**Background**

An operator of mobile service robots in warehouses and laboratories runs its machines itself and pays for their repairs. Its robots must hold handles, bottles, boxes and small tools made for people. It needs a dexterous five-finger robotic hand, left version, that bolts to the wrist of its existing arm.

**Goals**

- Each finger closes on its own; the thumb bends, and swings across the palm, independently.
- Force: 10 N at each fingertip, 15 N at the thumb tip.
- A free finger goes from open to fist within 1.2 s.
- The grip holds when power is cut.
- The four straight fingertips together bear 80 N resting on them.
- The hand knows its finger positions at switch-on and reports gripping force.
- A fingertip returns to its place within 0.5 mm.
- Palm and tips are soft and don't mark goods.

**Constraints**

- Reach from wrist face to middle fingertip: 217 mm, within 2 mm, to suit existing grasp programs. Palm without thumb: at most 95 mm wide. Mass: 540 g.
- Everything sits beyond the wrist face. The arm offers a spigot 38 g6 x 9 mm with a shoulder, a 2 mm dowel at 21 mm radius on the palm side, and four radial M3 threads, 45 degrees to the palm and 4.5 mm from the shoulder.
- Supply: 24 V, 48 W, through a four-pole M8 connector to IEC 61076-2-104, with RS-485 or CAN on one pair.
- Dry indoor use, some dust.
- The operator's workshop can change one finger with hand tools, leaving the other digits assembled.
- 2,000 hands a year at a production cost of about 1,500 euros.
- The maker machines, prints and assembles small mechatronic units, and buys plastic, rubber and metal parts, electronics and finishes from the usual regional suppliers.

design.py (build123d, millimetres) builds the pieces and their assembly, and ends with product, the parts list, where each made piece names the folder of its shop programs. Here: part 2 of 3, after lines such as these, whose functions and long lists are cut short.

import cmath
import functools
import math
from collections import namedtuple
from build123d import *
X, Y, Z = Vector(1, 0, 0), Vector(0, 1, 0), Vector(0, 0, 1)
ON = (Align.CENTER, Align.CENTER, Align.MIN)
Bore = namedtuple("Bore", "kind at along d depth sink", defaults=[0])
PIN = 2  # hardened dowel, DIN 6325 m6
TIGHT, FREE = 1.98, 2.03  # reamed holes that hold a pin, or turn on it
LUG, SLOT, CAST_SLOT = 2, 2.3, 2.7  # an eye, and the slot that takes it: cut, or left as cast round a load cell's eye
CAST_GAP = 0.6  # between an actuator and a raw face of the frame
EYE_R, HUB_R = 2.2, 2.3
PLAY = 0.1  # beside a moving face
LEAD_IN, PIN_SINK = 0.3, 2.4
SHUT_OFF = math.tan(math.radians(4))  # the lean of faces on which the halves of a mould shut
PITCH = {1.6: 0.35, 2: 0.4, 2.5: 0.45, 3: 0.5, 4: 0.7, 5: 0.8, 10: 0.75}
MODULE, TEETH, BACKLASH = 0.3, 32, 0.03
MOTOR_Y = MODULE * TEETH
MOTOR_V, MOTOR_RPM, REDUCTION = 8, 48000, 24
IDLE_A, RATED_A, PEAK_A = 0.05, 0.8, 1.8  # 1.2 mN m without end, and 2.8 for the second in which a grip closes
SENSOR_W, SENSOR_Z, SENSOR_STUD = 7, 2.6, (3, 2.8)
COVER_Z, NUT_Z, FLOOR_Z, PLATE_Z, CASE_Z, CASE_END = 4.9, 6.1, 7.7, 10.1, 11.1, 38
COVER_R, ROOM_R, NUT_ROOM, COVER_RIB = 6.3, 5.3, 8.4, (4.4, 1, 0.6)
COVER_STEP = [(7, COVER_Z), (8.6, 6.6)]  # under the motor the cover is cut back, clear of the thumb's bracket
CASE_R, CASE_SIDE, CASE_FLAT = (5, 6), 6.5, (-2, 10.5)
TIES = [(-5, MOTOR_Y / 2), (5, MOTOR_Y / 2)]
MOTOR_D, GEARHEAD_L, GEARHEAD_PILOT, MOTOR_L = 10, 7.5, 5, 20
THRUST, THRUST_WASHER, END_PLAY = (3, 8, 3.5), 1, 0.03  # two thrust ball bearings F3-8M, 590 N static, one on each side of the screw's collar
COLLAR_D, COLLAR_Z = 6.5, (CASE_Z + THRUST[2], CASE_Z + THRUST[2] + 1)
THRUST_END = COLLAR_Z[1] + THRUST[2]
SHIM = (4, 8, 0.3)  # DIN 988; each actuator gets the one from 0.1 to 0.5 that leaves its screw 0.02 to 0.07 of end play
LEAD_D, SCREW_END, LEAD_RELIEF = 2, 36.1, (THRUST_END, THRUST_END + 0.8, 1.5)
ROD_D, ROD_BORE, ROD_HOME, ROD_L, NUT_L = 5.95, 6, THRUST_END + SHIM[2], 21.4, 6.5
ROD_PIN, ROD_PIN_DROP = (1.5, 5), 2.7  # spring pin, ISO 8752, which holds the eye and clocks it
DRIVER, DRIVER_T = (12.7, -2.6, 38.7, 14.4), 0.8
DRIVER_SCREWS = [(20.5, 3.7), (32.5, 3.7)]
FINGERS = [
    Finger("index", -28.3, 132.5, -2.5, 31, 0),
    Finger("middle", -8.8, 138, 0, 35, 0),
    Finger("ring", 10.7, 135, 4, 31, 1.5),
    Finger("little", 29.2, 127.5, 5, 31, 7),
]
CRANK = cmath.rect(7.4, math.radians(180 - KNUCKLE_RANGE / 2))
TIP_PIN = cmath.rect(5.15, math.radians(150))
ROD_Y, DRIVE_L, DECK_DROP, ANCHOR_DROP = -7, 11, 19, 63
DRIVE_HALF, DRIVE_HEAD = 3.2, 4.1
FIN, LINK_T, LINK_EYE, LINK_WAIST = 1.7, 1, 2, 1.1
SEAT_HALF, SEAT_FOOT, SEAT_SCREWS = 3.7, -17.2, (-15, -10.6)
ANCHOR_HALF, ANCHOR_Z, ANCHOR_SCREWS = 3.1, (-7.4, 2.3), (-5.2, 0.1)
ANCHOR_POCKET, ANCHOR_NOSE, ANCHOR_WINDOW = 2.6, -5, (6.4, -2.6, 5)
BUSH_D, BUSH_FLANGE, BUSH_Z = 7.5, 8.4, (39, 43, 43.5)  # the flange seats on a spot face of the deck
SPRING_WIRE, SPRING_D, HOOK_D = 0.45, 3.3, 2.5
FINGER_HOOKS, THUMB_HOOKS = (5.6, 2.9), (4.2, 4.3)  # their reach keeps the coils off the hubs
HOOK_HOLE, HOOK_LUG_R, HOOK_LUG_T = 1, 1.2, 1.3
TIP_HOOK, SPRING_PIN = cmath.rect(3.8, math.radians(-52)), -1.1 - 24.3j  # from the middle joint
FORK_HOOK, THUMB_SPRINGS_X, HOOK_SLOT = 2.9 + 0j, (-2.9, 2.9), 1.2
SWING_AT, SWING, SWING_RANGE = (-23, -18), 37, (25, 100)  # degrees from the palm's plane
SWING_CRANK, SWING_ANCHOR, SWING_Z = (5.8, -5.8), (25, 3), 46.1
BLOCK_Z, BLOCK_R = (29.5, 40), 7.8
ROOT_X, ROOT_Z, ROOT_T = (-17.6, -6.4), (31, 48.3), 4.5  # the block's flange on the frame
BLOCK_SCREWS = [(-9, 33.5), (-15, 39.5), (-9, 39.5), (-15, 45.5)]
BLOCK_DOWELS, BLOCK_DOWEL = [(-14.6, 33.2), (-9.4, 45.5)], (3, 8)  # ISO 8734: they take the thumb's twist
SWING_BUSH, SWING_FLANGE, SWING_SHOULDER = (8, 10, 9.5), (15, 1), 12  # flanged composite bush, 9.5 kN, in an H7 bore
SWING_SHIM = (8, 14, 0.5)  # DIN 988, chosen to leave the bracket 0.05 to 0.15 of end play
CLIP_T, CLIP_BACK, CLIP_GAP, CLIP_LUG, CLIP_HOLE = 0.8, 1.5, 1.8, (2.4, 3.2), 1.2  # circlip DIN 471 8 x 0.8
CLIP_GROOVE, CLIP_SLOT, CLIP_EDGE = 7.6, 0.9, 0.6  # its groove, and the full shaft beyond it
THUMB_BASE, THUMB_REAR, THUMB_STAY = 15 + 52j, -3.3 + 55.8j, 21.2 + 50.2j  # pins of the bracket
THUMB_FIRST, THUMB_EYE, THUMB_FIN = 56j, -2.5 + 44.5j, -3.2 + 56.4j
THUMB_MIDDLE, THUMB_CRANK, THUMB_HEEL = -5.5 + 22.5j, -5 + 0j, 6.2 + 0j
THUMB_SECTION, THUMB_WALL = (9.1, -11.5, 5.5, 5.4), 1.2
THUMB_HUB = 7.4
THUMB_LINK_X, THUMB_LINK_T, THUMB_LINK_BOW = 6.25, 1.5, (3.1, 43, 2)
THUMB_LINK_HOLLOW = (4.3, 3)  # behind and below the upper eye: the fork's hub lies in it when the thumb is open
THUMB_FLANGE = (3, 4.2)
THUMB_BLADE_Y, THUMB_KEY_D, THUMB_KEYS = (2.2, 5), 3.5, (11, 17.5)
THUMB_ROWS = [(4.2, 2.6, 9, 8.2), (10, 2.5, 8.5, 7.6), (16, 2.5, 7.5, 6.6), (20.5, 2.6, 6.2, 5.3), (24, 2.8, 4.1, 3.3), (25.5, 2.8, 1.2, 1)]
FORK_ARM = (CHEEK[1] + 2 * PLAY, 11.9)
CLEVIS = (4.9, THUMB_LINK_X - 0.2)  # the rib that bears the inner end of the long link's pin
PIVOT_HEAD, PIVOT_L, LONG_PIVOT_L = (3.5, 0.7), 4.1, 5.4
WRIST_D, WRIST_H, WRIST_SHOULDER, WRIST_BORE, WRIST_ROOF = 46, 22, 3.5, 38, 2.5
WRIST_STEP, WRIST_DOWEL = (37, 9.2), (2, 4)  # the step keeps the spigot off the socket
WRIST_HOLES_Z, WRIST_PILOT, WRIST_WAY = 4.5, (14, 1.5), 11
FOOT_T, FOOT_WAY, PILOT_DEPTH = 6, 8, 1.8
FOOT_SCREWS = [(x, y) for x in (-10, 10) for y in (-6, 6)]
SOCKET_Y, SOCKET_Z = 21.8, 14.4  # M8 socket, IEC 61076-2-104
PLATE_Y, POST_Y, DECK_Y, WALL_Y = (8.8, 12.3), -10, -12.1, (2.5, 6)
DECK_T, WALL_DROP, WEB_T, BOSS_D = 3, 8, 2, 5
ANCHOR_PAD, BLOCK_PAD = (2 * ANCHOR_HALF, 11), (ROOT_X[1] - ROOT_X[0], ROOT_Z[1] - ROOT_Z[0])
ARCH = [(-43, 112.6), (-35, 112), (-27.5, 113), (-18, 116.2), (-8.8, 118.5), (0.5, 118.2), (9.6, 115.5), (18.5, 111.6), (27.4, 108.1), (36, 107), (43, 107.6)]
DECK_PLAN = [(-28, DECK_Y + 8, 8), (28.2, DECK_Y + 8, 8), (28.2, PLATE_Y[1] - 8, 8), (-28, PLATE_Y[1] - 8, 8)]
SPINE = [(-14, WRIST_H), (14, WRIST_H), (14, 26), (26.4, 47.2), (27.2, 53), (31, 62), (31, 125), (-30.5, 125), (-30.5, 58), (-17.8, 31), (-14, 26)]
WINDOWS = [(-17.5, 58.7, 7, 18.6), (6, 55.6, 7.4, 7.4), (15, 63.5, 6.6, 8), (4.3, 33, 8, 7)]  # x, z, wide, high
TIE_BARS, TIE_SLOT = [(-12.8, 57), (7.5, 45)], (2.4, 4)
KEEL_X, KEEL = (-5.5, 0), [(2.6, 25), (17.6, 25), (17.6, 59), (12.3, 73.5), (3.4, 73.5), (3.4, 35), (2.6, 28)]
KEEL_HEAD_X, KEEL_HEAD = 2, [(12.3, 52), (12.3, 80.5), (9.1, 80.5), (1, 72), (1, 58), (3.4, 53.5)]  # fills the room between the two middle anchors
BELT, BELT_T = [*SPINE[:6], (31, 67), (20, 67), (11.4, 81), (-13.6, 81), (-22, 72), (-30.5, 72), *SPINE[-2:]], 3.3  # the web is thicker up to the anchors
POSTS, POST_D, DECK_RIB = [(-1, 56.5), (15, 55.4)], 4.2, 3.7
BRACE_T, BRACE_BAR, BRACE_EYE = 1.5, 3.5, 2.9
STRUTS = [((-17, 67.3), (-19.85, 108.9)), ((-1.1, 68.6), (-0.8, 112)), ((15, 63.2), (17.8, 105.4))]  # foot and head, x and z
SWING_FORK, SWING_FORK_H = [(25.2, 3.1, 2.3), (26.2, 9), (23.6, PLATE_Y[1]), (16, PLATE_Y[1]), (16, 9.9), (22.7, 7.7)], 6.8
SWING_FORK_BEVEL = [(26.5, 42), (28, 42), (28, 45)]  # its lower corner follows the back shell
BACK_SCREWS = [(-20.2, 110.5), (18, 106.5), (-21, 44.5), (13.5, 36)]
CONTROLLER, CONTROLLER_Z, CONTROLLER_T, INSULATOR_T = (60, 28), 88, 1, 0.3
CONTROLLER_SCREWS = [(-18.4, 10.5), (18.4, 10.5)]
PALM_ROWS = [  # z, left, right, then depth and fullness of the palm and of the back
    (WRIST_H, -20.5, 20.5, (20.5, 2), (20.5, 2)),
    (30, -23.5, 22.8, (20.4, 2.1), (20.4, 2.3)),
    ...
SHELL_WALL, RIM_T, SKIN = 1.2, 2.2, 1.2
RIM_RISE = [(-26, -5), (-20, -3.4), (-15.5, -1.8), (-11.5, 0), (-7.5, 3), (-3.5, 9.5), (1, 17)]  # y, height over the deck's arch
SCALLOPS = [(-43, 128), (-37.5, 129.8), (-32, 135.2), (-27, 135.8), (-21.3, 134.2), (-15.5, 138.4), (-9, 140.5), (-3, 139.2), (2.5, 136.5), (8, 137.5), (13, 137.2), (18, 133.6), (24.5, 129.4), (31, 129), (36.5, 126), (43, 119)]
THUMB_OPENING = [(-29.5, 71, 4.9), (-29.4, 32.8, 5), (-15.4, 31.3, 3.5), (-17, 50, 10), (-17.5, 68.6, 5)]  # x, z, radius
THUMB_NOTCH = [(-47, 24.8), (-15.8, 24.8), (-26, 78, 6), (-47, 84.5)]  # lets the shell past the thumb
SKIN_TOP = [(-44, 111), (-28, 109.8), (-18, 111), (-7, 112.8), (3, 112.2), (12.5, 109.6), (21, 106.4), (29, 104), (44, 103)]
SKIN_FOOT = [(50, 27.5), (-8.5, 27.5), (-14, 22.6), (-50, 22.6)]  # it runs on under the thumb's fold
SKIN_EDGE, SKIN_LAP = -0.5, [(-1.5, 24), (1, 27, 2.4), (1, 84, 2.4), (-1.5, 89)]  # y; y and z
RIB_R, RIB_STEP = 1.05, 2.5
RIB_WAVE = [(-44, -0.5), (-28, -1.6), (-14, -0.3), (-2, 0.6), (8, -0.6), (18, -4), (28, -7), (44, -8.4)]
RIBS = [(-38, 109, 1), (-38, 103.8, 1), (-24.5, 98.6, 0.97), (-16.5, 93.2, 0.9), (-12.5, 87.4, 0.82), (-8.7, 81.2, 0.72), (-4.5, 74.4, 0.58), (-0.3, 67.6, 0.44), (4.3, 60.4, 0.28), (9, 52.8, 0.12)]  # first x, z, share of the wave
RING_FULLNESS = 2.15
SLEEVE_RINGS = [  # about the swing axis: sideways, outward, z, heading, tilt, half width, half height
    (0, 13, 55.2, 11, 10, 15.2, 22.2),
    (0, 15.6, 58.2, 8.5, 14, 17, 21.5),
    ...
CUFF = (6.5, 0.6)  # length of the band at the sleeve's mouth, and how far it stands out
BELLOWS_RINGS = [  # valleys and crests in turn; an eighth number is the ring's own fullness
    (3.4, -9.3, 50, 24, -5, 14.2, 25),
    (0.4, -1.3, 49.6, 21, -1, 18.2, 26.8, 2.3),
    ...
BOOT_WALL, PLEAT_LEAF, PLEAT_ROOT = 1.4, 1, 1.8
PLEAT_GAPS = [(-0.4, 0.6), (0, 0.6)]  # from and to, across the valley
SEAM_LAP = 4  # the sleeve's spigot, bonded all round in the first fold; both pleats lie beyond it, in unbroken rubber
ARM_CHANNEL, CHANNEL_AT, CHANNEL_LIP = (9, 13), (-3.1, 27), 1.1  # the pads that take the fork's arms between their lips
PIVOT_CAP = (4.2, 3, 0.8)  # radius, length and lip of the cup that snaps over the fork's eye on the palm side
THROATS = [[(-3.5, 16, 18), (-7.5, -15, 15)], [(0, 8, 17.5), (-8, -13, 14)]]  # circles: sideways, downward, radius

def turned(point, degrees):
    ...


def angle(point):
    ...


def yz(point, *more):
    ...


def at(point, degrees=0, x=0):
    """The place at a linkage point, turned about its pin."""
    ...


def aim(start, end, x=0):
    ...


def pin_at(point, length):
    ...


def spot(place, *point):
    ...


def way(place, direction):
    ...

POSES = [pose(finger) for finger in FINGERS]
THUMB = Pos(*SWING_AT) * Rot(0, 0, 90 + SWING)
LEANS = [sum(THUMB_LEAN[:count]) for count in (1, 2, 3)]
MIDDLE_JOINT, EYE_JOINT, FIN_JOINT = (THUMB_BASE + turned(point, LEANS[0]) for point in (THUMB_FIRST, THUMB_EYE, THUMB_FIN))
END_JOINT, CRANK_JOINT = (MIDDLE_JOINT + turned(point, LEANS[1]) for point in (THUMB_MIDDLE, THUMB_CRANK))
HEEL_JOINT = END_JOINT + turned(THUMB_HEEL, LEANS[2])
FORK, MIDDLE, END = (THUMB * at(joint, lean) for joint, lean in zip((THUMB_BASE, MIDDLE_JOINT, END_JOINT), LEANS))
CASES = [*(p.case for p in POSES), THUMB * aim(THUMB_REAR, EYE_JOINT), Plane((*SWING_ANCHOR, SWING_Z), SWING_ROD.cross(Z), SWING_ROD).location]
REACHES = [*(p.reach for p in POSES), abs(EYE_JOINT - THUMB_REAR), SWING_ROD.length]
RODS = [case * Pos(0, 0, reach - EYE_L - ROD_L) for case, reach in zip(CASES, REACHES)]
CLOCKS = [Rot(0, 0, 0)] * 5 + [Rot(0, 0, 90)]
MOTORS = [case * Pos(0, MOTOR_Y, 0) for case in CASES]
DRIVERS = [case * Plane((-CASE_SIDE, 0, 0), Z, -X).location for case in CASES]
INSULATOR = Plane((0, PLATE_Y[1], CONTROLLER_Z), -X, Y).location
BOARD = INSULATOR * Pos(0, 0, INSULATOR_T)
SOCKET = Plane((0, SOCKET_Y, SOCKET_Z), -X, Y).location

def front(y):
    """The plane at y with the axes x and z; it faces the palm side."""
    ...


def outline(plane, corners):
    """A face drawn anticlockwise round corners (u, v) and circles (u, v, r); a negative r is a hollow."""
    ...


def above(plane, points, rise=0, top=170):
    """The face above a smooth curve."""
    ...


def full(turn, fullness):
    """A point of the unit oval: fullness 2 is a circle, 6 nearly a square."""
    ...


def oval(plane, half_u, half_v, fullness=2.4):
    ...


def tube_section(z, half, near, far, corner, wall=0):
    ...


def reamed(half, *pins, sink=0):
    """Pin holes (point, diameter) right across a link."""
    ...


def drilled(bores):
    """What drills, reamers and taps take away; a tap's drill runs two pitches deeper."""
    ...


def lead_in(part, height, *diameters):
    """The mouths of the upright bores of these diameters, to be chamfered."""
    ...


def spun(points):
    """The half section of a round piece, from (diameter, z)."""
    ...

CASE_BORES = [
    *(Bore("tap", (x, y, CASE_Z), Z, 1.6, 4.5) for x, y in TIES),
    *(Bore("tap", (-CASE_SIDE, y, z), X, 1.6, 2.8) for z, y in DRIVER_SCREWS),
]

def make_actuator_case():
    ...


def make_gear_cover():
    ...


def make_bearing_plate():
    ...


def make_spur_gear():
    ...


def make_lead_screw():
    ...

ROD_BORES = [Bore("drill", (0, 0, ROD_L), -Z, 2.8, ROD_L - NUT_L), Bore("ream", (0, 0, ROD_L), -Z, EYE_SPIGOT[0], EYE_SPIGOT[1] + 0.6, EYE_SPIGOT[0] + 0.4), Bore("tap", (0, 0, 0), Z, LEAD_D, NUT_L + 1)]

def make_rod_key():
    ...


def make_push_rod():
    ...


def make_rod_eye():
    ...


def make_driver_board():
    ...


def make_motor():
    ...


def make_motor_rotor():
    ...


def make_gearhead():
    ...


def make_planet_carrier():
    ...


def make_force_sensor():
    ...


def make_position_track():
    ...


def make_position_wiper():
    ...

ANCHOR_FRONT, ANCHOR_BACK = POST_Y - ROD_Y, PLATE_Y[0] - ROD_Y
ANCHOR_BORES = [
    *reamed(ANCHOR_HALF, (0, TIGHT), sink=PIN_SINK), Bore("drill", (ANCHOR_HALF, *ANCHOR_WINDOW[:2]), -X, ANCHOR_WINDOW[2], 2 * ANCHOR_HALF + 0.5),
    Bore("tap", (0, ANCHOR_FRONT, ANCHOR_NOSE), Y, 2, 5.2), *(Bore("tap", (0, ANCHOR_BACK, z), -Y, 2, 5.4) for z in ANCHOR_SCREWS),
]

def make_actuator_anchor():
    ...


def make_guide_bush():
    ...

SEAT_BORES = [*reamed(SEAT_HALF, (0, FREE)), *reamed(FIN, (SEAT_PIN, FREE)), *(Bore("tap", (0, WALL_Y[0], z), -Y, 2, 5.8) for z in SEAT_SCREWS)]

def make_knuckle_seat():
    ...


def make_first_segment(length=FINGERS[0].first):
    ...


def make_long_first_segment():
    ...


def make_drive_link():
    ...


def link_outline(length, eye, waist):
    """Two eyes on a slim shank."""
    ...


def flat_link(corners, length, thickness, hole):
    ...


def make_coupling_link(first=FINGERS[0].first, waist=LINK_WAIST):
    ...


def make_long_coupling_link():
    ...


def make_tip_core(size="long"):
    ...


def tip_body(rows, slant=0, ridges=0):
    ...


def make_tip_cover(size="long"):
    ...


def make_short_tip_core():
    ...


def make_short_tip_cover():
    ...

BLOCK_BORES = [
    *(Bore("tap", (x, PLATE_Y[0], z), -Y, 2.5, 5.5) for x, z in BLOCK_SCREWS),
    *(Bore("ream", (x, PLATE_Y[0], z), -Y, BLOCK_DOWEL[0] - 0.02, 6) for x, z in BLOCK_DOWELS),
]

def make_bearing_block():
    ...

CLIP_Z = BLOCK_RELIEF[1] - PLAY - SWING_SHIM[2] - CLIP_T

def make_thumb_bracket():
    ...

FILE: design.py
FORK_PAD, FORK_NECK = 10.9, 5.2  # half widths where the sleeve grips and at the rod's eye
FORK_SIDE = [(0, 0, 3), (-1.7, 30), (-1.7, 41.3), (0.6, 44.5), yz(THUMB_FIRST, HUB_R - 0.1), yz(THUMB_FIN, 2.1), (-4.7, 47), (-5.4, 44), (-6, 36)]
FORK_BORES = [
    *reamed(FORK_ARM[1], (0, FREE)), *reamed(FORK_NECK, (THUMB_EYE, TIGHT), (THUMB_FIN, TIGHT)), *reamed(THUMB_HUB, (THUMB_FIRST, FREE)),
    *(Bore("drill", (x + side * HOOK_LUG_T / 2, *yz(THUMB_FIRST + FORK_HOOK)), -side * X, HOOK_HOLE, HOOK_LUG_T + 0.2) for side, x in zip((-1, 1), THUMB_SPRINGS_X)),
]


def thumb_fork_casting():
    inner = [(SLOT / 2, 47.3), (SLOT / 2, 41.8), (3.3, 39.2), (7.6, 36.9), (9, 35.2), (9.35, 31), (9.35, 20), (FORK_ARM[0], 6), (FORK_ARM[0], -4)]
    half = [*inner, (FORK_ARM[1], -4), (FORK_ARM[1], 6), (FORK_PAD, 20), (FORK_PAD, 33.6), (10.5, 36.2), (8.3, 39.8), (FORK_NECK, 42.4), (4.4, 46), (DRIVE_HALF, 49.5), (DRIVE_HALF, 60)]
    with BuildPart() as fork:
        extrude(outline(Plane.XZ, [*half, *((-x, z) for x, z in half[::-1])]), 8, both=True)
        extrude(outline(Plane.YZ, FORK_SIDE), 13, both=True, mode=Mode.INTERSECT)
        with Locations((0, *yz(THUMB_FIRST))):
            Cylinder(HUB_R, 2 * THUMB_HUB - 2.2, rotation=(0, 90, 0))
            Cylinder(1.6, 2 * THUMB_HUB, rotation=(0, 90, 0))
            Box(SLOT, 14, 5.4, mode=Mode.SUBTRACT)
        for x in THUMB_SPRINGS_X:
            extrude(outline(Plane.YZ.offset(x), [yz(THUMB_FIRST, HOOK_LUG_R + 0.3), yz(THUMB_FIRST + FORK_HOOK, HOOK_LUG_R)]), HOOK_LUG_T / 2, both=True)
    return fork.part


def make_thumb_fork():
    with BuildPart() as fork:
        add(thumb_fork_casting())
        add(drilled(FORK_BORES), mode=Mode.SUBTRACT)
    return fork.part


MIDDLE_BORES = [*reamed(THUMB_SECTION[0], (0, TIGHT), (THUMB_MIDDLE, TIGHT)), Bore("ream", (THUMB_SECTION[0], *yz(THUMB_CRANK)), -X, TIGHT, THUMB_SECTION[0] - CLEVIS[0] + 1)]


def middle_body(wall=0):
    with BuildPart() as body:
        extrude(tube_section(-10, *THUMB_SECTION, wall), 36)
        if wall:
            rib = [(-12, -11), (THUMB_CRANK.real + EYE_R, -11), yz(THUMB_CRANK, EYE_R), (-12, 4)]
            extrude(outline(Plane.YZ.offset(CLEVIS[0]), rib), CLEVIS[1] - CLEVIS[0], mode=Mode.SUBTRACT)
            extrude(outline(Plane.YZ.offset(CLEVIS[0]), [rib[0], (-8.5, -11), (-8.5, 2.5), (-12, 2.5)]), 4, mode=Mode.SUBTRACT)  # its root
            half = (THUMB_SECTION[0] - wall - CLEVIS[1]) / 2
            slot = [(CLEVIS[1] + half, THUMB_CRANK.real - reach, half) for reach in (0, EYE_R)]
            extrude(outline(Plane.XY.offset(-10), slot), 36)  # the long link's slot keeps its width into the tube's corner
    return body.part


def middle_top():
    with BuildPart() as top:
        extrude(outline(Plane.YZ, [(-30, 22), (-9, 22), yz(THUMB_MIDDLE, -2.6), (-2.3, 18.7), (6, 17.3), (30, 17.3), (30, 50), (-30, 50)]), 30, both=True)
    return top.part


def middle_foot():
    with BuildPart() as foot:
        extrude(outline(Plane.YZ, [(-13, -11), (7, -11), (7, -5.4), (3, -6), (-1, -8.2), (-13, -8.2)]), 10, both=True)
        extrude(outline(Plane.YZ.offset(3), [(-0.5, -11), (7, -11), (7, -2.6), (-0.5, -2.6)]), 7)  # the long link swings out here
    return foot.part


def thumb_middle_casting():
    with BuildPart() as segment:
        add(middle_body())
        for hollow in (middle_body(THUMB_WALL), middle_top(), middle_foot()):
            add(hollow, mode=Mode.SUBTRACT)
    return segment.part


def make_thumb_middle():
    with BuildPart() as segment:
        add(thumb_middle_casting())
        add(drilled(MIDDLE_BORES), mode=Mode.SUBTRACT)
    return segment.part


THUMB_KEY_BORES = [Bore("drill", (0, THUMB_BLADE_Y[1], z), -Y, THUMB_KEY_D, 3.5) for z in THUMB_KEYS]  # the rubber flows through them
END_BORES = [*reamed(THUMB_HUB, (0, FREE)), *reamed(THUMB_SECTION[0], (THUMB_HEEL, TIGHT)), *THUMB_KEY_BORES]


def thumb_blade():
    near, far = THUMB_BLADE_Y
    with BuildPart() as blade:
        extrude(outline(front(far), [(-5, THUMB_FLANGE[0] + 0.5), (5, THUMB_FLANGE[0] + 0.5), (0, 18.5, 4)]), far - near)
        fillet(blade.edges().filter_by(Axis.Y, reverse=True).filter_by_position(Axis.Z, THUMB_FLANGE[1], 30), 1)
    return blade.part


def heel_slots():
    """For the end link, and for the springs' hooks."""
    slots, top = [], THUMB_FLANGE[0] - 0.5
    for x, half in ((0, SLOT / 2), *((x, HOOK_SLOT / 2) for x in THUMB_SPRINGS_X)):
        face = outline(front(THUMB_HEEL.real + 2.5), [(x - half, -4), (x + half, -4), (x + half - 0.5, top, 0.5), (x + 0.5 - half, top, 0.5)])
        slots.append(Solid.extrude(face, -7 * Y))
    return slots


def thumb_core_casting():
    z, y, half_width, half_depth = THUMB_ROWS[0]
    with BuildPart() as core:
        extrude(oval(Plane((0, y, z)), half_width - 0.3, half_depth - 0.3), -7)
        extrude(outline(Plane.YZ, [(-8, THUMB_FLANGE[0]), (3.2, THUMB_FLANGE[0]), yz(THUMB_HEEL, 1.85), (13, 0), (13, 5), (-8, 5)]), 10, both=True, mode=Mode.INTERSECT)
        add(heel_slots(), mode=Mode.SUBTRACT)
        for radius, half in ((EYE_R - 0.2, THUMB_HUB - 0.3), (1.4, THUMB_HUB)):
            extrude(outline(Plane.YZ, [(0, 0, radius), (radius, z - 0.5), (-radius, z - 0.5)]), half, both=True)
        add(thumb_blade())
    return core.part


def make_thumb_core():
    with BuildPart() as core:
        add(thumb_core_casting())
        add(drilled(END_BORES), mode=Mode.SUBTRACT)
    return core.part


def make_thumb_cover():
    with BuildPart() as cover:
        add(tip_body(THUMB_ROWS))
        add(thumb_blade() - drilled(THUMB_KEY_BORES), mode=Mode.SUBTRACT)
    return cover.part


LONG_LINK_L, END_LINK_L = abs(CRANK_JOINT - THUMB_STAY), abs(HEEL_JOINT - FIN_JOINT)
LONG_LINK = [(0, 0, LINK_EYE), THUMB_LINK_BOW, (THUMB_LINK_HOLLOW[0], LONG_LINK_L - THUMB_LINK_HOLLOW[1], -3), (0, LONG_LINK_L, LINK_EYE), (THUMB_LINK_BOW[0] - THUMB_LINK_BOW[2] - 20, THUMB_LINK_BOW[1], -20)]
END_LINK = link_outline(END_LINK_L, LINK_EYE, 1.3)


def make_thumb_long_link():
    return flat_link(LONG_LINK, LONG_LINK_L, THUMB_LINK_T, FREE)


def make_thumb_end_link():
    return flat_link(END_LINK, END_LINK_L, LUG, FREE)


def pivot_profile(length):
    d, high = PIVOT_HEAD
    return [(PIN - 0.2, -length), (PIN, 0.2 - length), (PIN, 0), (d, 0), (d, high - 0.2), (d - 0.4, high)]


def make_pivot_pin(length=PIVOT_L):
    with BuildPart() as pin:
        revolve(spun([(0, -length), *pivot_profile(length), (0, PIVOT_HEAD[1])]))
    return pin.part


def make_long_pivot_pin():
    return make_pivot_pin(LONG_PIVOT_L)


def ring_plane(ring):
    x, y, z, heading, tilt = ring[:5]
    return Plane(Pos(x, y, z) * Rot(0, 0, heading) * Rot(tilt - 90, 0, 0))


def rubber_rings(rings, wall):
    return [oval(ring_plane(ring), ring[5] - wall, ring[6] - wall, *ring[7:] or [RING_FULLNESS]) for ring in rings]


def pleat(valley, wall):
    """A flat ring in a valley of the rubber: the pleat's gap or, for the inside, the gap with its leaves."""
    (leaf, root), (near, far) = (PLEAT_LEAF, 0) if wall else (0, PLEAT_ROOT), PLEAT_GAPS[valley]
    with BuildPart() as ring:
        with BuildSketch(ring_plane(BELLOWS_RINGS[2 + 2 * valley]).offset(near - leaf)):
            Circle(30)
            add(outline(Plane.XY, [(u, v, radius + root) for u, v, radius in THROATS[valley]]), mode=Mode.SUBTRACT)
        extrude(amount=far - near + 2 * leaf)
    return ring.part


def sleeve_body(wall=0):
    """The thumb's rubber, from the spigot to the cuff."""
    with BuildPart() as body:
        add(seam_lap(wall or BOOT_WALL / 2))
        loft(rubber_rings(BELLOWS_RINGS[2:], wall))
        loft(rubber_rings(SLEEVE_RINGS, wall))
        for valley in range(len(THROATS)):
            add(pleat(valley, wall), mode=Mode.SUBTRACT)
        if wall:
            add(at(THUMB_BASE, LEANS[0]) * fork_grips(), mode=Mode.SUBTRACT)
        else:
            add(cuff_band())
    return body.part


def cuff_band():
    length, rise = CUFF
    with BuildPart() as band:
        loft([oval(ring_plane(SLEEVE_RINGS[-1]).offset(-drop), *(half + out for half in SLEEVE_RINGS[-1][5:]), RING_FULLNESS)
              for drop, out in ((length + 2 * rise, -rise / 2), (length, rise), (rise, rise), (0, rise / 4))], ruled=True)
    return band.part


def fork_grips():
    """Two channels slide onto the fork's tapered arms, and a cup snaps over its eye: the wall goes along with the thumb, and the folds close ahead of it."""
    (radius, length, lip), deep = PIVOT_CAP, 9
    with BuildPart() as grips:
        with Locations(*[(side * (FORK_PAD - CHANNEL_LIP + deep / 2), *CHANNEL_AT) for side in (1, -1)]):
            Box(deep, *ARM_CHANNEL)
        extrude(outline(Plane.YZ, FORK_SIDE), FORK_PAD, both=True, mode=Mode.SUBTRACT)
        with BuildPart():
            extrude(outline(Plane.YZ.offset(lip - FORK_ARM[1]), [(0, 0, radius), (0, length, radius - 1)]), -deep)
            extrude(outline(Plane.YZ, FORK_SIDE), -FORK_ARM[1], mode=Mode.SUBTRACT)
            Cylinder(PIVOT_HEAD[0] / 2 + 0.3, 2 * (FORK_ARM[1] + PIVOT_HEAD[1] + 0.4), rotation=(0, 90, 0), mode=Mode.SUBTRACT)
    return grips.part


def seam_lap(wall):
    """The end of the first fold, so far under its skin."""
    with BuildPart() as lap:
        loft(rubber_rings(BELLOWS_RINGS[:3], wall))
        split(bisect_by=ring_plane(BELLOWS_RINGS[2]).offset(-SEAM_LAP))
    return lap.part


def make_thumb_sleeve():
    with BuildPart() as sleeve:
        add(sleeve_body())
        add(sleeve_body(BOOT_WALL), mode=Mode.SUBTRACT)
    return sleeve.part


def bellows_body(wall=0):
    """The thumb's first fold, which is moulded in one with the palm cover."""
    with BuildPart() as body:
        loft([THUMB * ring for ring in rubber_rings(BELLOWS_RINGS[:3], wall)])
    return body.part


# ---------------------------------------------------------------- Springs


def spring_ends(hole, pin):
    """The outsides of the hooks, in a lug's hole and behind a pin."""
    along = (pin - hole) / abs(pin - hole)
    return hole - along * 0.3, pin + along * (PIN / 2 + SPRING_WIRE)


def free_length(coils, hooks):
    """Wound close."""
    return (coils + 1) * SPRING_WIRE + sum(hooks)


def hooked_spring(length, hooks):
    """The coils as a tube; one hook goes through a lug, the other, a quarter turn round, over a pin."""
    radius, (near, far) = HOOK_D / 2, hooks
    with BuildPart() as spring:
        with Locations((0, 0, near)):
            Cylinder(SPRING_D / 2, length - near - far, align=ON)
            Hole(SPRING_D / 2 - SPRING_WIRE)
        for place, reach in ((Plane.XY, near), (Plane((0, 0, length), Y, -Z), far)):
            leg = Edge.make_line((radius, 0, reach + SPRING_WIRE), (radius, 0, radius + SPRING_WIRE / 2))
            hook = place * Wire([leg, Edge.make_three_point_arc(leg @ 1, (0, 0, SPRING_WIRE / 2), (-radius, 0, radius + SPRING_WIRE / 2))])
            sweep(Face(Wire.make_circle(SPRING_WIRE / 2, Plane(hook @ 0, z_dir=hook % 0))), hook)
    return spring.part


FINGER_SPRINGS = [spring_ends(complex(*tuple(spot(p.first.inverse() * p.tip, 0, *yz(TIP_HOOK)))[1:]), finger.first * 1j + SPRING_PIN) for finger, p in zip(FINGERS, POSES)]
THUMB_SPRING = spring_ends(MIDDLE_JOINT + turned(FORK_HOOK, LEANS[0]), HEEL_JOINT)
FINGER_SPRING_L = round(max(abs(end - start) for start, end in FINGER_SPRINGS), 1)  # all four are drawn at one length
THUMB_SPRING_L = round(abs(THUMB_SPRING[1] - THUMB_SPRING[0]), 1)


def make_finger_spring():
    return hooked_spring(FINGER_SPRING_L, FINGER_HOOKS)


def make_thumb_spring():
    return hooked_spring(THUMB_SPRING_L, THUMB_HOOKS)


# ---------------------------------------------------------------- Palm


def palm_section(row, side, inset, past):
    """Half the palm's outline at one height: side -1 is the palm, 1 the back. It leans in from the seam for draft."""
    z, left, right, near, far = row
    depth, fullness = near if side < 0 else far
    middle, half, deep = (left + right) / 2, (right - left) / 2 - inset, depth - inset + past
    lean = 0.035 * deep
    points = [Vector(middle + (half - lean * v) * u, side * (deep * v - past), z) for u, v in (full(k * math.pi / 16, fullness) for k in range(17))]
    ends = [Vector(-lean, way * side * deep, 0) * (math.pi / 16) for way in (1, -1)]
    return Face(Wire([Edge.make_spline(points, ends, parameters=list(range(17)), scale=False), Edge.make_line(points[-1], points[0])]))


@functools.cache
def palm_body(side, inset=0.0, past=0.0):
    """One half of the palm, solid. A room inside it is inset, and reaches past the seam."""
    with BuildPart() as body:
        loft([palm_section(row, side, inset, past) for row in PALM_ROWS])
    return body.part


def over_rim(drop=0):
    with BuildPart() as over:
        loft([above(front(y), ARCH, rise - drop) for y, rise in RIM_RISE])
    return over.part


def thumb_opening():
    with BuildPart() as opening:
        extrude(outline(front(-5), THUMB_OPENING), 25)
        extrude(outline(front(1), THUMB_NOTCH), 31)
    return opening.part


def screw_boss(x, y, z, side):
    return Plane((x, y, z), z_dir=side * Y) * Solid.make_cone(3.2, 3.7, 14)


def screw_well(x, y, z, side):
    well = spun([(0, -1), (2.4, -1), (2.5, 1.6), (4.2, 1.6), (5.4, 20), (0, 20)])
    return Plane((x, y, z), z_dir=side * Y) * Solid.revolve(well, 360, Axis.Z)


def shell_screws(side):
    return [(x, POST_Y, z, side) for x, z in POSTS] if side < 0 else [(x, PLATE_Y[1], z, side) for x, z in BACK_SCREWS]


def shell_room(side):
    with BuildPart() as room:
        add(palm_body(side, SHELL_WALL, 0.5))
        add([screw_boss(*screw) for screw in shell_screws(side)], mode=Mode.SUBTRACT)
        if side < 0:  # the broad rim that meets the deck
            extrude(above(front(DECK_Y - 0.2), ARCH, -RIM_T), 6, dir=(0, -1, -0.5), mode=Mode.SUBTRACT)
    return room.part


def shell_openings(side):
    wells = [screw_well(*screw) for screw in shell_screws(side)]
    return [*wells, over_rim() if side < 0 else Solid.extrude(above(front(-1), SCALLOPS, 1), 30 * (Y - SHUT_OFF * Z))]


def shell(side):
    with BuildPart() as half:
        add(palm_body(side))
        add(shell_room(side), mode=Mode.SUBTRACT)
        add(shell_openings(side), mode=Mode.SUBTRACT)
        if side < 0:
            add(thumb_opening(), mode=Mode.SUBTRACT)
    return half.part


def make_palm_shell():
    return shell(-1)


def make_back_shell():
    return shell(1)


def grip_rib(x, height, share):
    """A round bead that follows the wave across the rubber and round its side, and tapers at both ends."""
    skin = palm_body(-1, -SKIN).faces().filter_by(GeomType.BSPLINE)[0]
    wave = Edge.make_spline(RIB_WAVE)
    points = []
    while not points or points[-1].Y < -4.5 or x < 0:
        z = height + share * wave.find_intersection_points(Axis((x, 0, 0), Y))[0].Y
        hits = skin.find_intersection_points(Axis((x, -40, z), Y))
        if not hits:
            break
        points.append(hits[0][0])
        x += RIB_STEP * abs(hits[0][1].Y)
    path, count = Edge.make_spline(points), len(points)
    rings = [(k / count, RIB_R * (1 if 0 < k < count else 0.45)) for k in range(count + 1)]
    return Solid.make_loft([Wire.make_circle(radius, Plane(path @ t, Z.cross(path % t), path % t)) for t, radius in rings])


@functools.cache
def skin_body():
    """The outside of the palm cover, with its ribs and the thumb's first fold."""
    with BuildPart() as body:
        add(palm_body(-1, -SKIN))
        add([grip_rib(*rib) for rib in RIBS])
        extrude(above(front(1), SKIN_TOP), 41, dir=-Y, mode=Mode.SUBTRACT)
        extrude(outline(front(1), [(-50, 0), (50, 0), *SKIN_FOOT]), 41, mode=Mode.SUBTRACT)
        add(bellows_body())
    return body.part


def skin_lap():
    """Behind the thumb the cover laps onto the back shell, which takes the pull of the folds."""
    with BuildPart() as lap:
        add(palm_body(1, -PLEAT_LEAF, 2))
        extrude(outline(Plane.YZ.offset(-15), SKIN_LAP), -30, mode=Mode.INTERSECT)
    return lap.part


def make_palm_cover():
    with BuildPart() as cover:
        add(skin_body())
        split(bisect_by=front(SKIN_EDGE))
        add(skin_lap())
        for hollow in (palm_body(-1), palm_body(1), bellows_body(BOOT_WALL), THUMB * seam_lap(BOOT_WALL / 2)):
            add(hollow, mode=Mode.SUBTRACT)
    return cover.part


DECK_BORES = [Bore("ream", spot(p.seat, 0, ROD_Y, 2 - DECK_DROP), way(p.seat, -Z), BUSH_D, DECK_T + 5) for p in POSES]
DECK_SPOTS = [p.case * Pos(0, 0, BUSH_Z[1]) for p in POSES]
DECK_SPOT = (BUSH_FLANGE + 0.2, 3)
ANCHOR_SEATS = [p.case * Plane((0, PLATE_Y[1] - ROD_Y, z), z_dir=Y).location for p in POSES for z in ANCHOR_SCREWS]
WALL_SEATS = [p.seat * Plane((0, WALL_Y[1], z), z_dir=Y).location for p in POSES for z in SEAT_SCREWS]
BOARD_SEATS = [BOARD * Pos(x, y, CONTROLLER_T) for x, y in CONTROLLER_SCREWS]
BRACE_POSTS = [head for _, head in STRUTS]
BRACE_NOSES = [(nose.X, nose.Z) for nose in (spot(p.case, 0, 0, ANCHOR_NOSE) for p in POSES)]
BRACE_BORES = [Bore("drill", (x, POST_Y - BRACE_T, z), Y, 2.2, BRACE_T + 0.5, 4.6) for x, z in BRACE_NOSES + BRACE_POSTS]
PLATE_TAPS = [*BACK_SCREWS, *((seat.position.X, seat.position.Z) for seat in BOARD_SEATS)]

FRAME_BORES = [
    *(Bore("tap", (x, POST_Y, z), Y, 2, 5.2) for x, z in POSTS + BRACE_POSTS),
    *(Bore("drill", seat.position, -Y, 2.2, 4, 4.6) for seat in ANCHOR_SEATS),
    *(Bore("drill", seat.position, -Y, 2.2, 4) for seat in WALL_SEATS),
    *(Bore("drill", (x, PLATE_Y[1], z), -Y, 2.7, 4, 5.7) for x, z in BLOCK_SCREWS),
    *(Bore("ream", (x, PLATE_Y[1], z), -Y, BLOCK_DOWEL[0] + 0.01, 5) for x, z in BLOCK_DOWELS),
    *(Bore("tap", (x, PLATE_Y[1], z), -Y, 2, 4.4) for x, z in PLATE_TAPS),
    *(Bore("tap", (x, y, WRIST_H), Z, 2.5, FOOT_T + 1) for x, y in FOOT_SCREWS),
    Bore("drill", (1, -1.3, WRIST_H), Z, FOOT_WAY, FOOT_T + 0.5),
]
LUG_BORES = [Bore("ream", (*SWING_ANCHOR, SWING_Z - SWING_FORK_H / 2), Z, TIGHT, SWING_FORK_H + 1, PIN_SINK)]
ANCHOR_PADS = [p.case * Plane((0, ANCHOR_BACK, sum(ANCHOR_Z) / 2), X, -Y).location for p in POSES]
PADS = [*((place, ANCHOR_PAD) for place in ANCHOR_PADS), (front(PLATE_Y[0]).location * Pos(sum(ROOT_X) / 2, sum(ROOT_Z) / 2), BLOCK_PAD)]
STEP_HALF = 5.5


def foot_face():
    half = SPINE[1][0]
    return outline(Plane.XY.offset(WRIST_H), [(-half, POST_Y), (half, POST_Y), (half, PLATE_Y[1]), (-KEEL_X[0], KEEL[1][0]), (KEEL_X[0], KEEL[1][0]), (-half, PLATE_Y[1])])


def actuator_room():
    """What the casting leaves free round a finger's actuator: under the deck, and behind the gears."""
    left, right, back = -CASE_SIDE - DRIVER_T - CAST_GAP, MOTOR_D / 2 + CAST_GAP, MOTOR_Y + MOTOR_D / 2 + CAST_GAP
    with BuildPart() as room:
        extrude(outline(Plane.XY.offset(CASE_Z), [(left, -COVER_R), (right, -COVER_R), (right, back), (left, back)]), DRIVER[2] + CAST_GAP - CASE_Z)
        with Locations((0, MOTOR_Y, COVER_STEP[1][1] - CAST_GAP)):
            Cylinder(COVER_R + CAST_GAP, CASE_Z - COVER_STEP[1][1] + 2 * CAST_GAP, align=ON)
    return room.part


def frame_blank():
    steps = [spot(p.seat, side * STEP_HALF, 0, -WALL_DROP) for p in POSES for side in (-1, 1)]
    wall = [(40, steps[-1].Z - 6), *((p.X, p.Z) for p in steps[::-1]), (-40, steps[0].Z - 6)]
    with BuildPart() as frame:
        extrude(outline(front(PLATE_Y[1]), SPINE), WEB_T)
        extrude(above(front(PLATE_Y[1]), ARCH, -DECK_T), PLATE_Y[1] - DECK_Y)
        extrude(above(front(PLATE_Y[1]), ARCH), PLATE_Y[1] - WALL_Y[1], mode=Mode.SUBTRACT)
        extrude(above(front(WALL_Y[0]), ARCH), WALL_Y[0] - DECK_Y, mode=Mode.SUBTRACT)
        extrude(outline(Plane.XZ, [(-40, 0), (40, 0), *wall]), 20, both=True, mode=Mode.INTERSECT)  # a step for each knuckle seat
        extrude(outline(Plane.XY, DECK_PLAN), 150, mode=Mode.INTERSECT)
        extrude(foot_face(), FOOT_T)
        extrude(outline(front(PLATE_Y[1]), BELT), BELT_T)
        extrude(outline(Plane.YZ.offset(KEEL_X[0]), KEEL), KEEL_X[1] - KEEL_X[0])  # the keel carries the fingers' load down to the wrist
        extrude(outline(Plane.YZ.offset(KEEL_X[0]), KEEL_HEAD), KEEL_HEAD_X - KEEL_X[0])
        with BuildSketch(front(PLATE_Y[1])):
            with Locations(*POSTS):
                Circle(POST_D / 2)
            with Locations(*[(x, z + 1.5) for x, z in BRACE_POSTS]):  # ribs under the deck
                SlotCenterToCenter(3, DECK_RIB, rotation=90)
        extrude(amount=PLATE_Y[1] - POST_Y)
        with Locations(*[p.case for p in POSES]):
            add(actuator_room(), mode=Mode.SUBTRACT)
        for place, size in PADS:
            with Locations(place):
                Box(*size, 2, align=(Align.CENTER, Align.CENTER, Align.MAX))
        extrude(outline(Plane.XY.offset(SWING_Z), SWING_FORK), SWING_FORK_H / 2, both=True)
        extrude(outline(front(PLATE_Y[0]), SWING_FORK_BEVEL), PLATE_Y[0], mode=Mode.SUBTRACT)
        with Locations((*SWING_ANCHOR, SWING_Z)):
            Box(8, 2 * (EYE_R + CAST_GAP), CAST_SLOT, mode=Mode.SUBTRACT)
        with BuildSketch(front(PLATE_Y[1])):  # cable ways with bars for ties, and a window behind each motor
            for x, z, wide, high in WINDOWS:
                with Locations((x, z)):
                    RectangleRounded(wide, high, 0.45 * min(wide, high))
            with Locations(*[(x + side * TIE_SLOT[0], z) for x, z in TIE_BARS for side in (-1, 1)]):
                RectangleRounded(*TIE_SLOT, 1)
            for p in POSES:
                middle = spot(p.case, 0, 0, 21)
                with Locations((middle.X * 0.88, middle.Z)):
                    RectangleRounded(10.5, 24, 4.5)
        extrude(amount=BELT_T, mode=Mode.SUBTRACT)
        with BuildSketch(front(PLATE_Y[1])):
            with Locations(*PLATE_TAPS):
                Circle(BOSS_D / 2)
        extrude(amount=PLATE_Y[1] - PLATE_Y[0])
    return frame.part


def make_palm_frame():
    with BuildPart() as frame:
        add(frame_blank())
        with Locations((0, 0, WRIST_H)):
            Cylinder(WRIST_PILOT[0] / 2, PILOT_DEPTH, align=ON, mode=Mode.SUBTRACT)
        chamfer(lead_in(frame, WRIST_H, WRIST_PILOT[0]), LEAD_IN)
        add(drilled([*FRAME_BORES, *DECK_BORES, *LUG_BORES]), mode=Mode.SUBTRACT)
        with Locations(*DECK_SPOTS):
            Cylinder(DECK_SPOT[0] / 2, DECK_SPOT[1], align=ON, mode=Mode.SUBTRACT)
    return frame.part


def brace_blank():
    """A bar across the anchors, and three struts up to the deck: with the frame's web it boxes in the pull of the rods."""
    with BuildPart() as brace:
        with BuildSketch(front(POST_Y)) as plan:
            for ends in zip(BRACE_NOSES, BRACE_NOSES[1:]):
                add(outline(Plane.XY, [(*end, BRACE_EYE) for end in ends]))
            for ends in STRUTS:
                add(outline(Plane.XY, [(*end, BRACE_BAR / 2) for end in ends]))
            with Locations(*BRACE_POSTS):
                Circle(BRACE_EYE)
            edges = plan.face().outer_wire().order_edges()
            kinks = [edge @ 0 for last, edge in zip(edges[-1:] + edges, edges) if (last % 1).get_angle(edge % 0) > 1]
            fillet([plan.vertices().sort_by_distance(kink)[0] for kink in kinks], 1.5)
        extrude(amount=BRACE_T)
    return brace.part


def make_palm_brace():
    with BuildPart() as brace:
        add(brace_blank())
        add(drilled(BRACE_BORES), mode=Mode.SUBTRACT)
    return brace.part


WRIST_BORES = [
    *(Bore("drill", out * (WRIST_D / 2) + Z * WRIST_HOLES_Z, -out, 3.2, 5.2, 6.8) for out in (X.rotate(Axis.Z, 45 + 90 * k) for k in range(4))),
    *(Bore("drill", (x, y, WRIST_H), -Z, 2.7, WRIST_ROOF + 0.5) for x, y in FOOT_SCREWS),
    Bore("ream", (0, -(WRIST_D + WRIST_BORE) / 4, 0), Z, *WRIST_DOWEL),
]
SOCKET_BORE = Bore("tap", SOCKET.position, -Y, 10, 5.2)


def make_wrist_flange():
    pilot, high = WRIST_PILOT[0] / 2 - 0.02, WRIST_H + WRIST_PILOT[1]
    radius, bore, roof = WRIST_D / 2, WRIST_BORE / 2, WRIST_H - WRIST_ROOF
    with BuildPart() as flange:
        revolve(outline(Plane.XZ, [
            (bore + 0.5, 0), (radius - 0.5, 0), (radius, 0.5), (radius - WRIST_SHOULDER, WRIST_H - WRIST_SHOULDER, WRIST_SHOULDER),
            (pilot, WRIST_H), (pilot, high - LEAD_IN), (pilot - LEAD_IN, high), (WRIST_WAY / 2, high), (WRIST_WAY / 2, roof),
            (WRIST_STEP[0] / 2, roof), (WRIST_STEP[0] / 2, WRIST_STEP[1]), (bore, WRIST_STEP[1]), (bore, 0.5)]))
        split(bisect_by=front(SOCKET_Y))  # the socket's seat
        add(drilled([*WRIST_BORES, SOCKET_BORE]), mode=Mode.SUBTRACT)
    return flange.part


def board_blank(thickness, hole):
    with BuildPart() as blank:
        Box(*CONTROLLER, thickness, align=ON)
        with Locations(*CONTROLLER_SCREWS):
            Hole(hole / 2)
    return blank.part


def make_controller():
    return board_blank(CONTROLLER_T, 2.2)


def make_insulator():
    return board_blank(INSULATOR_T, 3)


# ---------------------------------------------------------------- Standard parts

HEADS = {"ISO4762": {1.6: (3, 1.6), 2.5: (4.5, 2.5)}, "ISO7045": {1.6: (3.2, 1.3), 2: (4, 1.6)}}
SOCKET_PINS = [(1.7, -0.5), (1.075, 1.45), (-1.7, -0.5), (-1.075, 1.45)]  # contacts 1 to 4: the trapezoid of IEC 61076-2-104, which keys itself
SOCKET_FACE, SOCKET_TAIL, SOCKET_CUPS = 3, -12, -15


def make_screw(standard, d, length):
    head, high = HEADS[standard][d]
    with BuildPart() as screw:
        Cylinder(head / 2, high, align=ON)
        fillet(screw.edges().sort_by(Axis.Z)[-1], high * (0.1 if standard == "ISO4762" else 0.5))
        Cylinder(d / 2, length, align=(Align.CENTER, Align.CENTER, Align.MAX))
        with BuildSketch(Plane.XY.offset(high)):
            if standard == "ISO4762":
                RegularPolygon(0.4 * d, 6, major_radius=False)
            else:
                Rectangle(d, 0.4)
                Rectangle(0.4, d)
        extrude(amount=-0.55 * high, mode=Mode.SUBTRACT)
    return screw.part


def make_sunk_screw(d, length):
    """ISO 10642."""
    with BuildPart() as screw:
        revolve(spun([(0, -length), (d, -length), (d, -0.62 * d), (2.24 * d, 0), (0, 0)]))
        with BuildSketch():
            RegularPolygon({2: 1.3, 2.5: 1.5}[d] / 2, 6, major_radius=False)
        extrude(amount=-0.45 * d, mode=Mode.SUBTRACT)
    return screw.part


def make_swing_circlip():
    bore, (wide, high) = CLIP_GROOVE / 2, CLIP_LUG
    lug = (CLIP_GAP + wide) / 2
    with BuildPart() as clip:
        with BuildSketch() as flat:
            with Locations((0, 0.2 * CLIP_BACK)):  # the ring thins toward its lugs
                Circle(bore + 0.8 * CLIP_BACK)
            with Locations((0, -0.6 * bore)):
                Rectangle(CLIP_GAP + 2 * wide, bore + high, align=(Align.CENTER, Align.MAX))
            Circle(bore + high, mode=Mode.INTERSECT)
            Circle(bore, mode=Mode.SUBTRACT)
            Rectangle(CLIP_GAP, bore + 2 * high, align=(Align.CENTER, Align.MAX), mode=Mode.SUBTRACT)
            fillet(flat.vertices(), 0.2)
            with Locations(*[(side * lug, -math.sqrt((bore + high - CLIP_HOLE) ** 2 - lug**2)) for side in (-1, 1)]):
                Circle(CLIP_HOLE / 2, mode=Mode.SUBTRACT)
        extrude(amount=CLIP_T)
    return clip.part


def make_sensor_nut():
    with BuildPart() as nut:
        with BuildSketch():
            RegularPolygon(2.75, 6, major_radius=False)
            Circle(SENSOR_STUD[0] / 2, mode=Mode.SUBTRACT)
        extrude(amount=1.5)
    return nut.part


def make_rod_pin():
    d, length = ROD_PIN
    with BuildPart() as pin:
        Cylinder(d / 2 + 0.01, length)
        chamfer(pin.edges().filter_by(GeomType.CIRCLE), 0.15)
        Hole(d / 2 - 0.3)
        Box(d, 0.15, length, align=(Align.MIN, Align.CENTER, Align.CENTER), mode=Mode.SUBTRACT)
    return pin.part


def make_pin(length, d=PIN):
    with BuildPart() as pin:
        Cylinder(d / 2, length, align=ON)
        chamfer(pin.edges().filter_by(GeomType.CIRCLE), 0.2)
    return pin.part


def make_ring(bore, outside, width):
    with BuildPart() as ring:
        Cylinder(outside / 2, width, align=ON)
        Hole(bore / 2)
    return ring.part


def make_swing_bush():
    (bore, outside, length), (flange, wall) = SWING_BUSH, SWING_FLANGE
    with BuildPart() as bush:
        revolve(spun([(bore, wall - length), (outside - 0.4, wall - length), (outside, wall - length + 0.6), (outside, 0), (flange, 0), (flange, wall), (bore, wall)]))
        fillet(lead_in(bush, wall, bore), 0.9 * wall)
    return bush.part


def make_socket_shell():
    with BuildPart() as housing:
        revolve(spun([(8, SOCKET_TAIL), (10, SOCKET_TAIL), (10, 0), (13, 0), (13, SOCKET_FACE), (8, SOCKET_FACE)]))
        chamfer(housing.faces().sort_by(Axis.Z)[-1].edges(), 0.4)
    return housing.part


def make_socket_insert():
    with BuildPart() as insert:
        revolve(spun([(0, SOCKET_TAIL), (7.94, SOCKET_TAIL), (7.94, -4), (5.4, -4), (5.4, 2.5), (0, 2.5)]))
        with Locations(*SOCKET_PINS):
            Hole(0.73)
    return insert.part


def make_socket_contacts():
    with BuildPart() as contacts:
        for z, radius, length, mode in ((SOCKET_CUPS, 0.7, 17.2, Mode.ADD), (SOCKET_CUPS, 0.52, 2.2, Mode.SUBTRACT), (-4.8, 0.52, 7, Mode.SUBTRACT)):
            with Locations(*[(x, y, z) for x, y in SOCKET_PINS]):
                Cylinder(radius, length, align=ON, mode=mode)
    return contacts.part


# ---------------------------------------------------------------- Assembly

if __name__ == "__main__":
    def copies(piece, places):
        return [place * piece for place in places]

    index, middle, ring, little = POSES
    link_sides = [Pos(side * (FIN + PLAY + LINK_T / 2), 0, 0) for side in (-1, 1)]
    long_link = THUMB * aim(THUMB_STAY, CRANK_JOINT, THUMB_LINK_X + THUMB_LINK_T / 2)
    end_link = THUMB * aim(FIN_JOINT, HEEL_JOINT)
    base_pivots = [THUMB * at(THUMB_BASE, x=side * (FORK_ARM[1] + 0.05)) * Rot(0, side * 90, 0) for side in (-1, 1)]
    pivots = [base_pivots[0], THUMB * at(THUMB_STAY, x=THUMB_LINK_X - 0.05) * Rot(0, -90, 0)]
    long_pivots = [base_pivots[1], THUMB * Pos(*SWING_CRANK, SWING_Z + LUG / 2 + 0.05)]
    shell_seats = [Plane((x, y + side * 1.6, z), z_dir=side * Y).location for x, y, z, side in shell_screws(-1) + shell_screws(1)]
    pinions = [motor * Rot(0, 0, 180 / TEETH) for motor in MOTORS]  # a tooth of one gear faces a gap of the other
    thrust_faces = [case * Plane((0, 0, z), X, out).location for case in CASES for z, out in zip(COLLAR_Z, (-Z, Z))]
    eyes = [rod * Pos(0, 0, ROD_L) * clock for rod, clock in zip(RODS, CLOCKS)]
    finger_springs = [p.first * at(end, angle(end - start) - 90) * Pos(0, 0, -FINGER_SPRING_L) for p, (start, end) in zip(POSES, FINGER_SPRINGS)]
    thumb_springs = [THUMB * aim(*THUMB_SPRING, x) for x in THUMB_SPRINGS_X]

    assembly = Compound(children=[
        Location() * make_palm_frame(),  # Palm frame-1
        Location() * make_palm_brace(),  # Palm brace-1
        *copies(make_sunk_screw(2, 6), [Plane(bore.at, z_dir=-Y).location for bore in BRACE_BORES]),  # Brace screw
        Location() * make_wrist_flange(),  # Wrist flange-1
        Location() * make_palm_shell(),  # Palm shell-1
        Location() * make_back_shell(),  # Back shell-1
        Location() * make_palm_cover(),  # Palm cover-1
        INSULATOR * make_insulator(),  # Insulator-1
        BOARD * make_controller(),  # Controller-1
        SOCKET * make_socket_shell(),  # Socket shell-1
        SOCKET * make_socket_insert(),  # Socket insert-1
        SOCKET * make_socket_contacts(),  # Socket contacts-1
        *copies(make_screw("ISO4762", 2.5, 6), [Pos(x, y, WRIST_H - WRIST_ROOF) * Rot(180, 0, 0) for x, y in FOOT_SCREWS]),  # Wrist screw
        *copies(make_screw("ISO7045", 2, 4), BOARD_SEATS),  # Controller screw
        *copies(make_screw("ISO7045", 2, 5), shell_seats),  # Shell screw

        *copies(make_actuator_case(), CASES),  # Actuator case
        *copies(make_bearing_plate(), CASES),  # Bearing plate
        *copies(make_gear_cover(), CASES),  # Gear cover
        *copies(make_screw("ISO4762", 1.6, 10), [case * Pos(x, y, COVER_Z) * Rot(180, 0, 0) for case in CASES for x, y in TIES]),  # Cover screw
        *copies(make_force_sensor(), [case * clock for case, clock in zip(CASES, CLOCKS)]),  # Force sensor
        *copies(make_motor(), MOTORS),  # Motor
        *copies(make_motor_rotor(), MOTORS),  # Motor rotor
        *copies(make_gearhead(), MOTORS),  # Gearhead
        *copies(make_planet_carrier(), pinions),  # Planet carrier
        *copies(make_spur_gear(), [place for pair in zip(pinions, CASES) for place in pair]),  # Spur gear
        *copies(make_lead_screw(), CASES),  # Lead screw
        *copies(make_sensor_nut(), [case * Pos(0, 0, NUT_Z) for case in CASES]),  # Sensor nut
        *copies(make_ring(THRUST[0], THRUST[1] - 0.2, THRUST[2] - THRUST_WASHER), thrust_faces),  # Screw bearing inner
        *copies(make_ring(THRUST[0] + 0.2, THRUST[1], THRUST_WASHER), [face * Pos(0, 0, THRUST[2] - THRUST_WASHER) for face in thrust_faces]),  # Screw bearing outer
        *copies(make_ring(*SHIM), [case * Pos(0, 0, THRUST_END) for case in CASES]),  # Screw shim
        *copies(make_push_rod(), RODS),  # Push rod
        *copies(make_rod_eye(), eyes),  # Rod eye
        *copies(make_rod_pin(), [eye * Pos(0, 0, -ROD_PIN_DROP) * Rot(90, 0, 0) for eye in eyes]),  # Rod pin
        *copies(make_rod_key(), RODS),  # Rod key
        *copies(make_position_wiper(), RODS),  # Position wiper
        *copies(make_position_track(), DRIVERS),  # Position track
        *copies(make_driver_board(), DRIVERS),  # Driver board
        *copies(make_screw("ISO7045", 1.6, 3), [driver * Pos(x, y, DRIVER_T) for driver in DRIVERS for x, y in DRIVER_SCREWS]),  # Driver screw

        *copies(make_actuator_anchor(), [p.case for p in POSES]),  # Actuator anchor
        *copies(make_sunk_screw(2, 8), ANCHOR_SEATS),  # Anchor screw
        *copies(make_guide_bush(), [p.case for p in POSES]),  # Guide bush
        *copies(make_knuckle_seat(), [p.seat for p in POSES]),  # Knuckle seat
        *copies(make_screw("ISO7045", 2, 6), WALL_SEATS),  # Seat screw
        *copies(make_drive_link(), [p.drive for p in POSES]),  # Drive link
        *copies(make_first_segment(), [p.first for p in (index, ring, little)]),  # First segment
        middle.first * make_long_first_segment(),  # Long first segment-1
        *copies(make_coupling_link(), [p.link * side for p in (index, ring, little) for side in link_sides]),  # Coupling link
        *copies(make_long_coupling_link(), [middle.link * side for side in link_sides]),  # Long coupling link
        *copies(make_tip_core(), [p.tip for p in (index, middle, ring)]),  # Tip core
        *copies(make_tip_cover(), [p.tip for p in (index, middle, ring)]),  # Tip cover
        little.tip * make_short_tip_core(),  # Short tip core-1
        little.tip * make_short_tip_cover(),  # Short tip cover-1
        *copies(make_pin(12), [p.seat * pin_at(0, 12) for p in POSES]),  # Knuckle pin
        *copies(make_pin(12), [p.first * pin_at(CRANK, 12) for p in POSES]),  # Crank pin
        *copies(make_pin(14), [p.tip * pin_at(0, 14) for p in POSES]),  # Middle pin
        *copies(make_pin(6), [place for p in POSES for place in (p.link * pin_at(0, 6), p.tip * pin_at(TIP_PIN, 6))]),  # Link pin
        *copies(make_pin(6), [case * clock * pin_at(0, 6) for case, clock in zip(CASES, CLOCKS)]),  # Anchor pin
        *copies(make_pin(6), [case * pin_at(reach * 1j, 6) for case, reach in zip(CASES[:5], REACHES)]),  # Eye pin
        *copies(make_pin(12), [p.first * pin_at(finger.first * 1j + SPRING_PIN, 12) for finger, p in zip(FINGERS, POSES)]),  # Hook pin
        *copies(make_finger_spring(), finger_springs),  # Finger spring

        Location() * make_bearing_block(),  # Bearing block-1
        *copies(make_sunk_screw(2.5, 8), [Plane((x, PLATE_Y[1], z), z_dir=Y).location for x, z in BLOCK_SCREWS]),  # Block screw
        *copies(make_pin(*BLOCK_DOWEL[::-1]), [Plane((x, PLATE_Y[1], z), z_dir=-Y).location for x, z in BLOCK_DOWELS]),  # Block dowel
        Pos(*SWING_AT, BLOCK_Z[1]) * make_swing_bush(),  # Swing bush-1
        THUMB * Pos(0, 0, CLIP_Z + CLIP_T) * make_ring(*SWING_SHIM),  # Swing shim-1
        THUMB * Pos(0, 0, CLIP_Z) * make_swing_circlip(),  # Swing circlip-1
        THUMB * make_thumb_bracket(),  # Thumb bracket-1
        FORK * make_thumb_fork(),  # Thumb fork-1
        MIDDLE * make_thumb_middle(),  # Thumb middle-1
        END * make_thumb_core(),  # Thumb core-1
        END * make_thumb_cover(),  # Thumb cover-1
        long_link * make_thumb_long_link(),  # Thumb long link-1
        end_link * make_thumb_end_link(),  # Thumb end link-1
        *copies(make_pivot_pin(), pivots),  # Pivot pin
        *copies(make_long_pivot_pin(), long_pivots),  # Long pivot pin
        MIDDLE * Pos(THUMB_SECTION[0] - 2, 0, 0) * pin_at(THUMB_CRANK, 4) * make_pin(4),  # Thumb crank pin-1
        *copies(make_pin(18), [MIDDLE * pin_at(0, 18), END * pin_at(0, 18)]),  # Thumb pin
        END * pin_at(THUMB_HEEL, 16) * make_pin(16),  # Heel pin-1
        end_link * pin_at(0, 6) * make_pin(6),  # Link pin-9
        THUMB * make_thumb_sleeve(),  # Thumb sleeve-1
        *copies(make_thumb_spring(), thumb_springs),  # Thumb spring
    ])

    STEEL, GOLD, RUBBER = "stainless steel 316", "#e6d3c4 aluminium", "#cfcbae rubber"
    made = {
        "Palm frame": ("aluminium A356", GOLD),  # the foundry ages it to T6 before it is milled
        "Wrist flange": ("aluminium 6061-T6", "aluminium"),
        "Palm shell": ("aluminium A380", GOLD),
        "Back shell": ("aluminium A380", GOLD),
        "Insulator": ("silicone", "grey rubber"),  # glass-backed thermal sheet, which leads the converters' heat into the frame
        "Gear cover": ("aluminium A380", "aluminium"),
        **dict.fromkeys(["Guide bush", "Bearing plate"], ("phosphor bronze", "bronze")),
        **dict.fromkeys(["Controller", "Driver board"], ("FR4", "green plastic")),
        **dict.fromkeys(["Actuator case", "Actuator anchor", "Bearing block", "Palm brace"], ("aluminium 6061-T6", "aluminium")),
        **dict.fromkeys(["Spur gear", "Push rod"], ("brass C360", "brass")),
        "Lead screw": ("alloy steel 42CrMo4", "blackened steel"),  # bar as sold, tempered to 30 HRC
        **dict.fromkeys(["Finger spring", "Thumb spring"], ("spring steel", "steel")),
        **dict.fromkeys(["Thumb bracket", "Thumb fork"], ("alloy steel 42CrMo4", "nickel")),  # the foundry tempers them to 30 HRC before they are reamed
        **dict.fromkeys(["Pivot pin", "Long pivot pin", "Rod eye"], ("stainless steel 420", "stainless steel")),
        **dict.fromkeys(["First segment", "Long first segment"], ("stainless steel 420", "polished stainless steel")),
        "Thumb long link": ("stainless spring steel 301", "stainless steel"),
        **dict.fromkeys(["Coupling link", "Long coupling link", "Thumb end link"], ("stainless steel 304", "stainless steel")),
        "Knuckle seat": (STEEL, "stainless steel"),
        **dict.fromkeys(["Drive link", "Tip core", "Short tip core", "Thumb middle", "Thumb core"], (STEEL, "polished stainless steel")),
        **dict.fromkeys(["Palm cover", "Tip cover", "Short tip cover", "Thumb cover", "Thumb sleeve"], ("silicone", RUBBER)),  # the cores' blades are primed before the tips are moulded on
    }

    def thread(male, d, start, end):
        return {"male": male, "d": d, "pitch": PITCH[d], "from": list(Vector(start)), "to": list(Vector(end))}

    def tapped(*bores):
        return [thread(False, bore.d, bore.at, Vector(bore.at) + bore.along * bore.depth) for bore in bores if bore.kind == "tap"]

    threads = {
        "Palm frame": tapped(*FRAME_BORES),
        "Wrist flange": tapped(SOCKET_BORE),
        "Actuator case": tapped(*CASE_BORES),
        "Push rod": tapped(*ROD_BORES),
        "Actuator anchor": tapped(*ANCHOR_BORES),
        "Knuckle seat": tapped(*SEAT_BORES),
        "Bearing block": tapped(*BLOCK_BORES),
        "Lead screw": [thread(True, LEAD_D, Z * LEAD_RELIEF[1], Z * SCREW_END)],
    }
    gear_motor = f"coreless planetary gear motor {MOTOR_D} x {MOTOR_L} mm, {MOTOR_V} V, {RATED_A} A, {MOTOR_RPM} rpm, gearbox {REDUCTION}:1, 0.022 N m rated, 0.055 N m peak"
    potentiometer = "linear potentiometer element 10k, 11 mm travel, with wiper"
    connector = "circular_connector m8-a4-front"
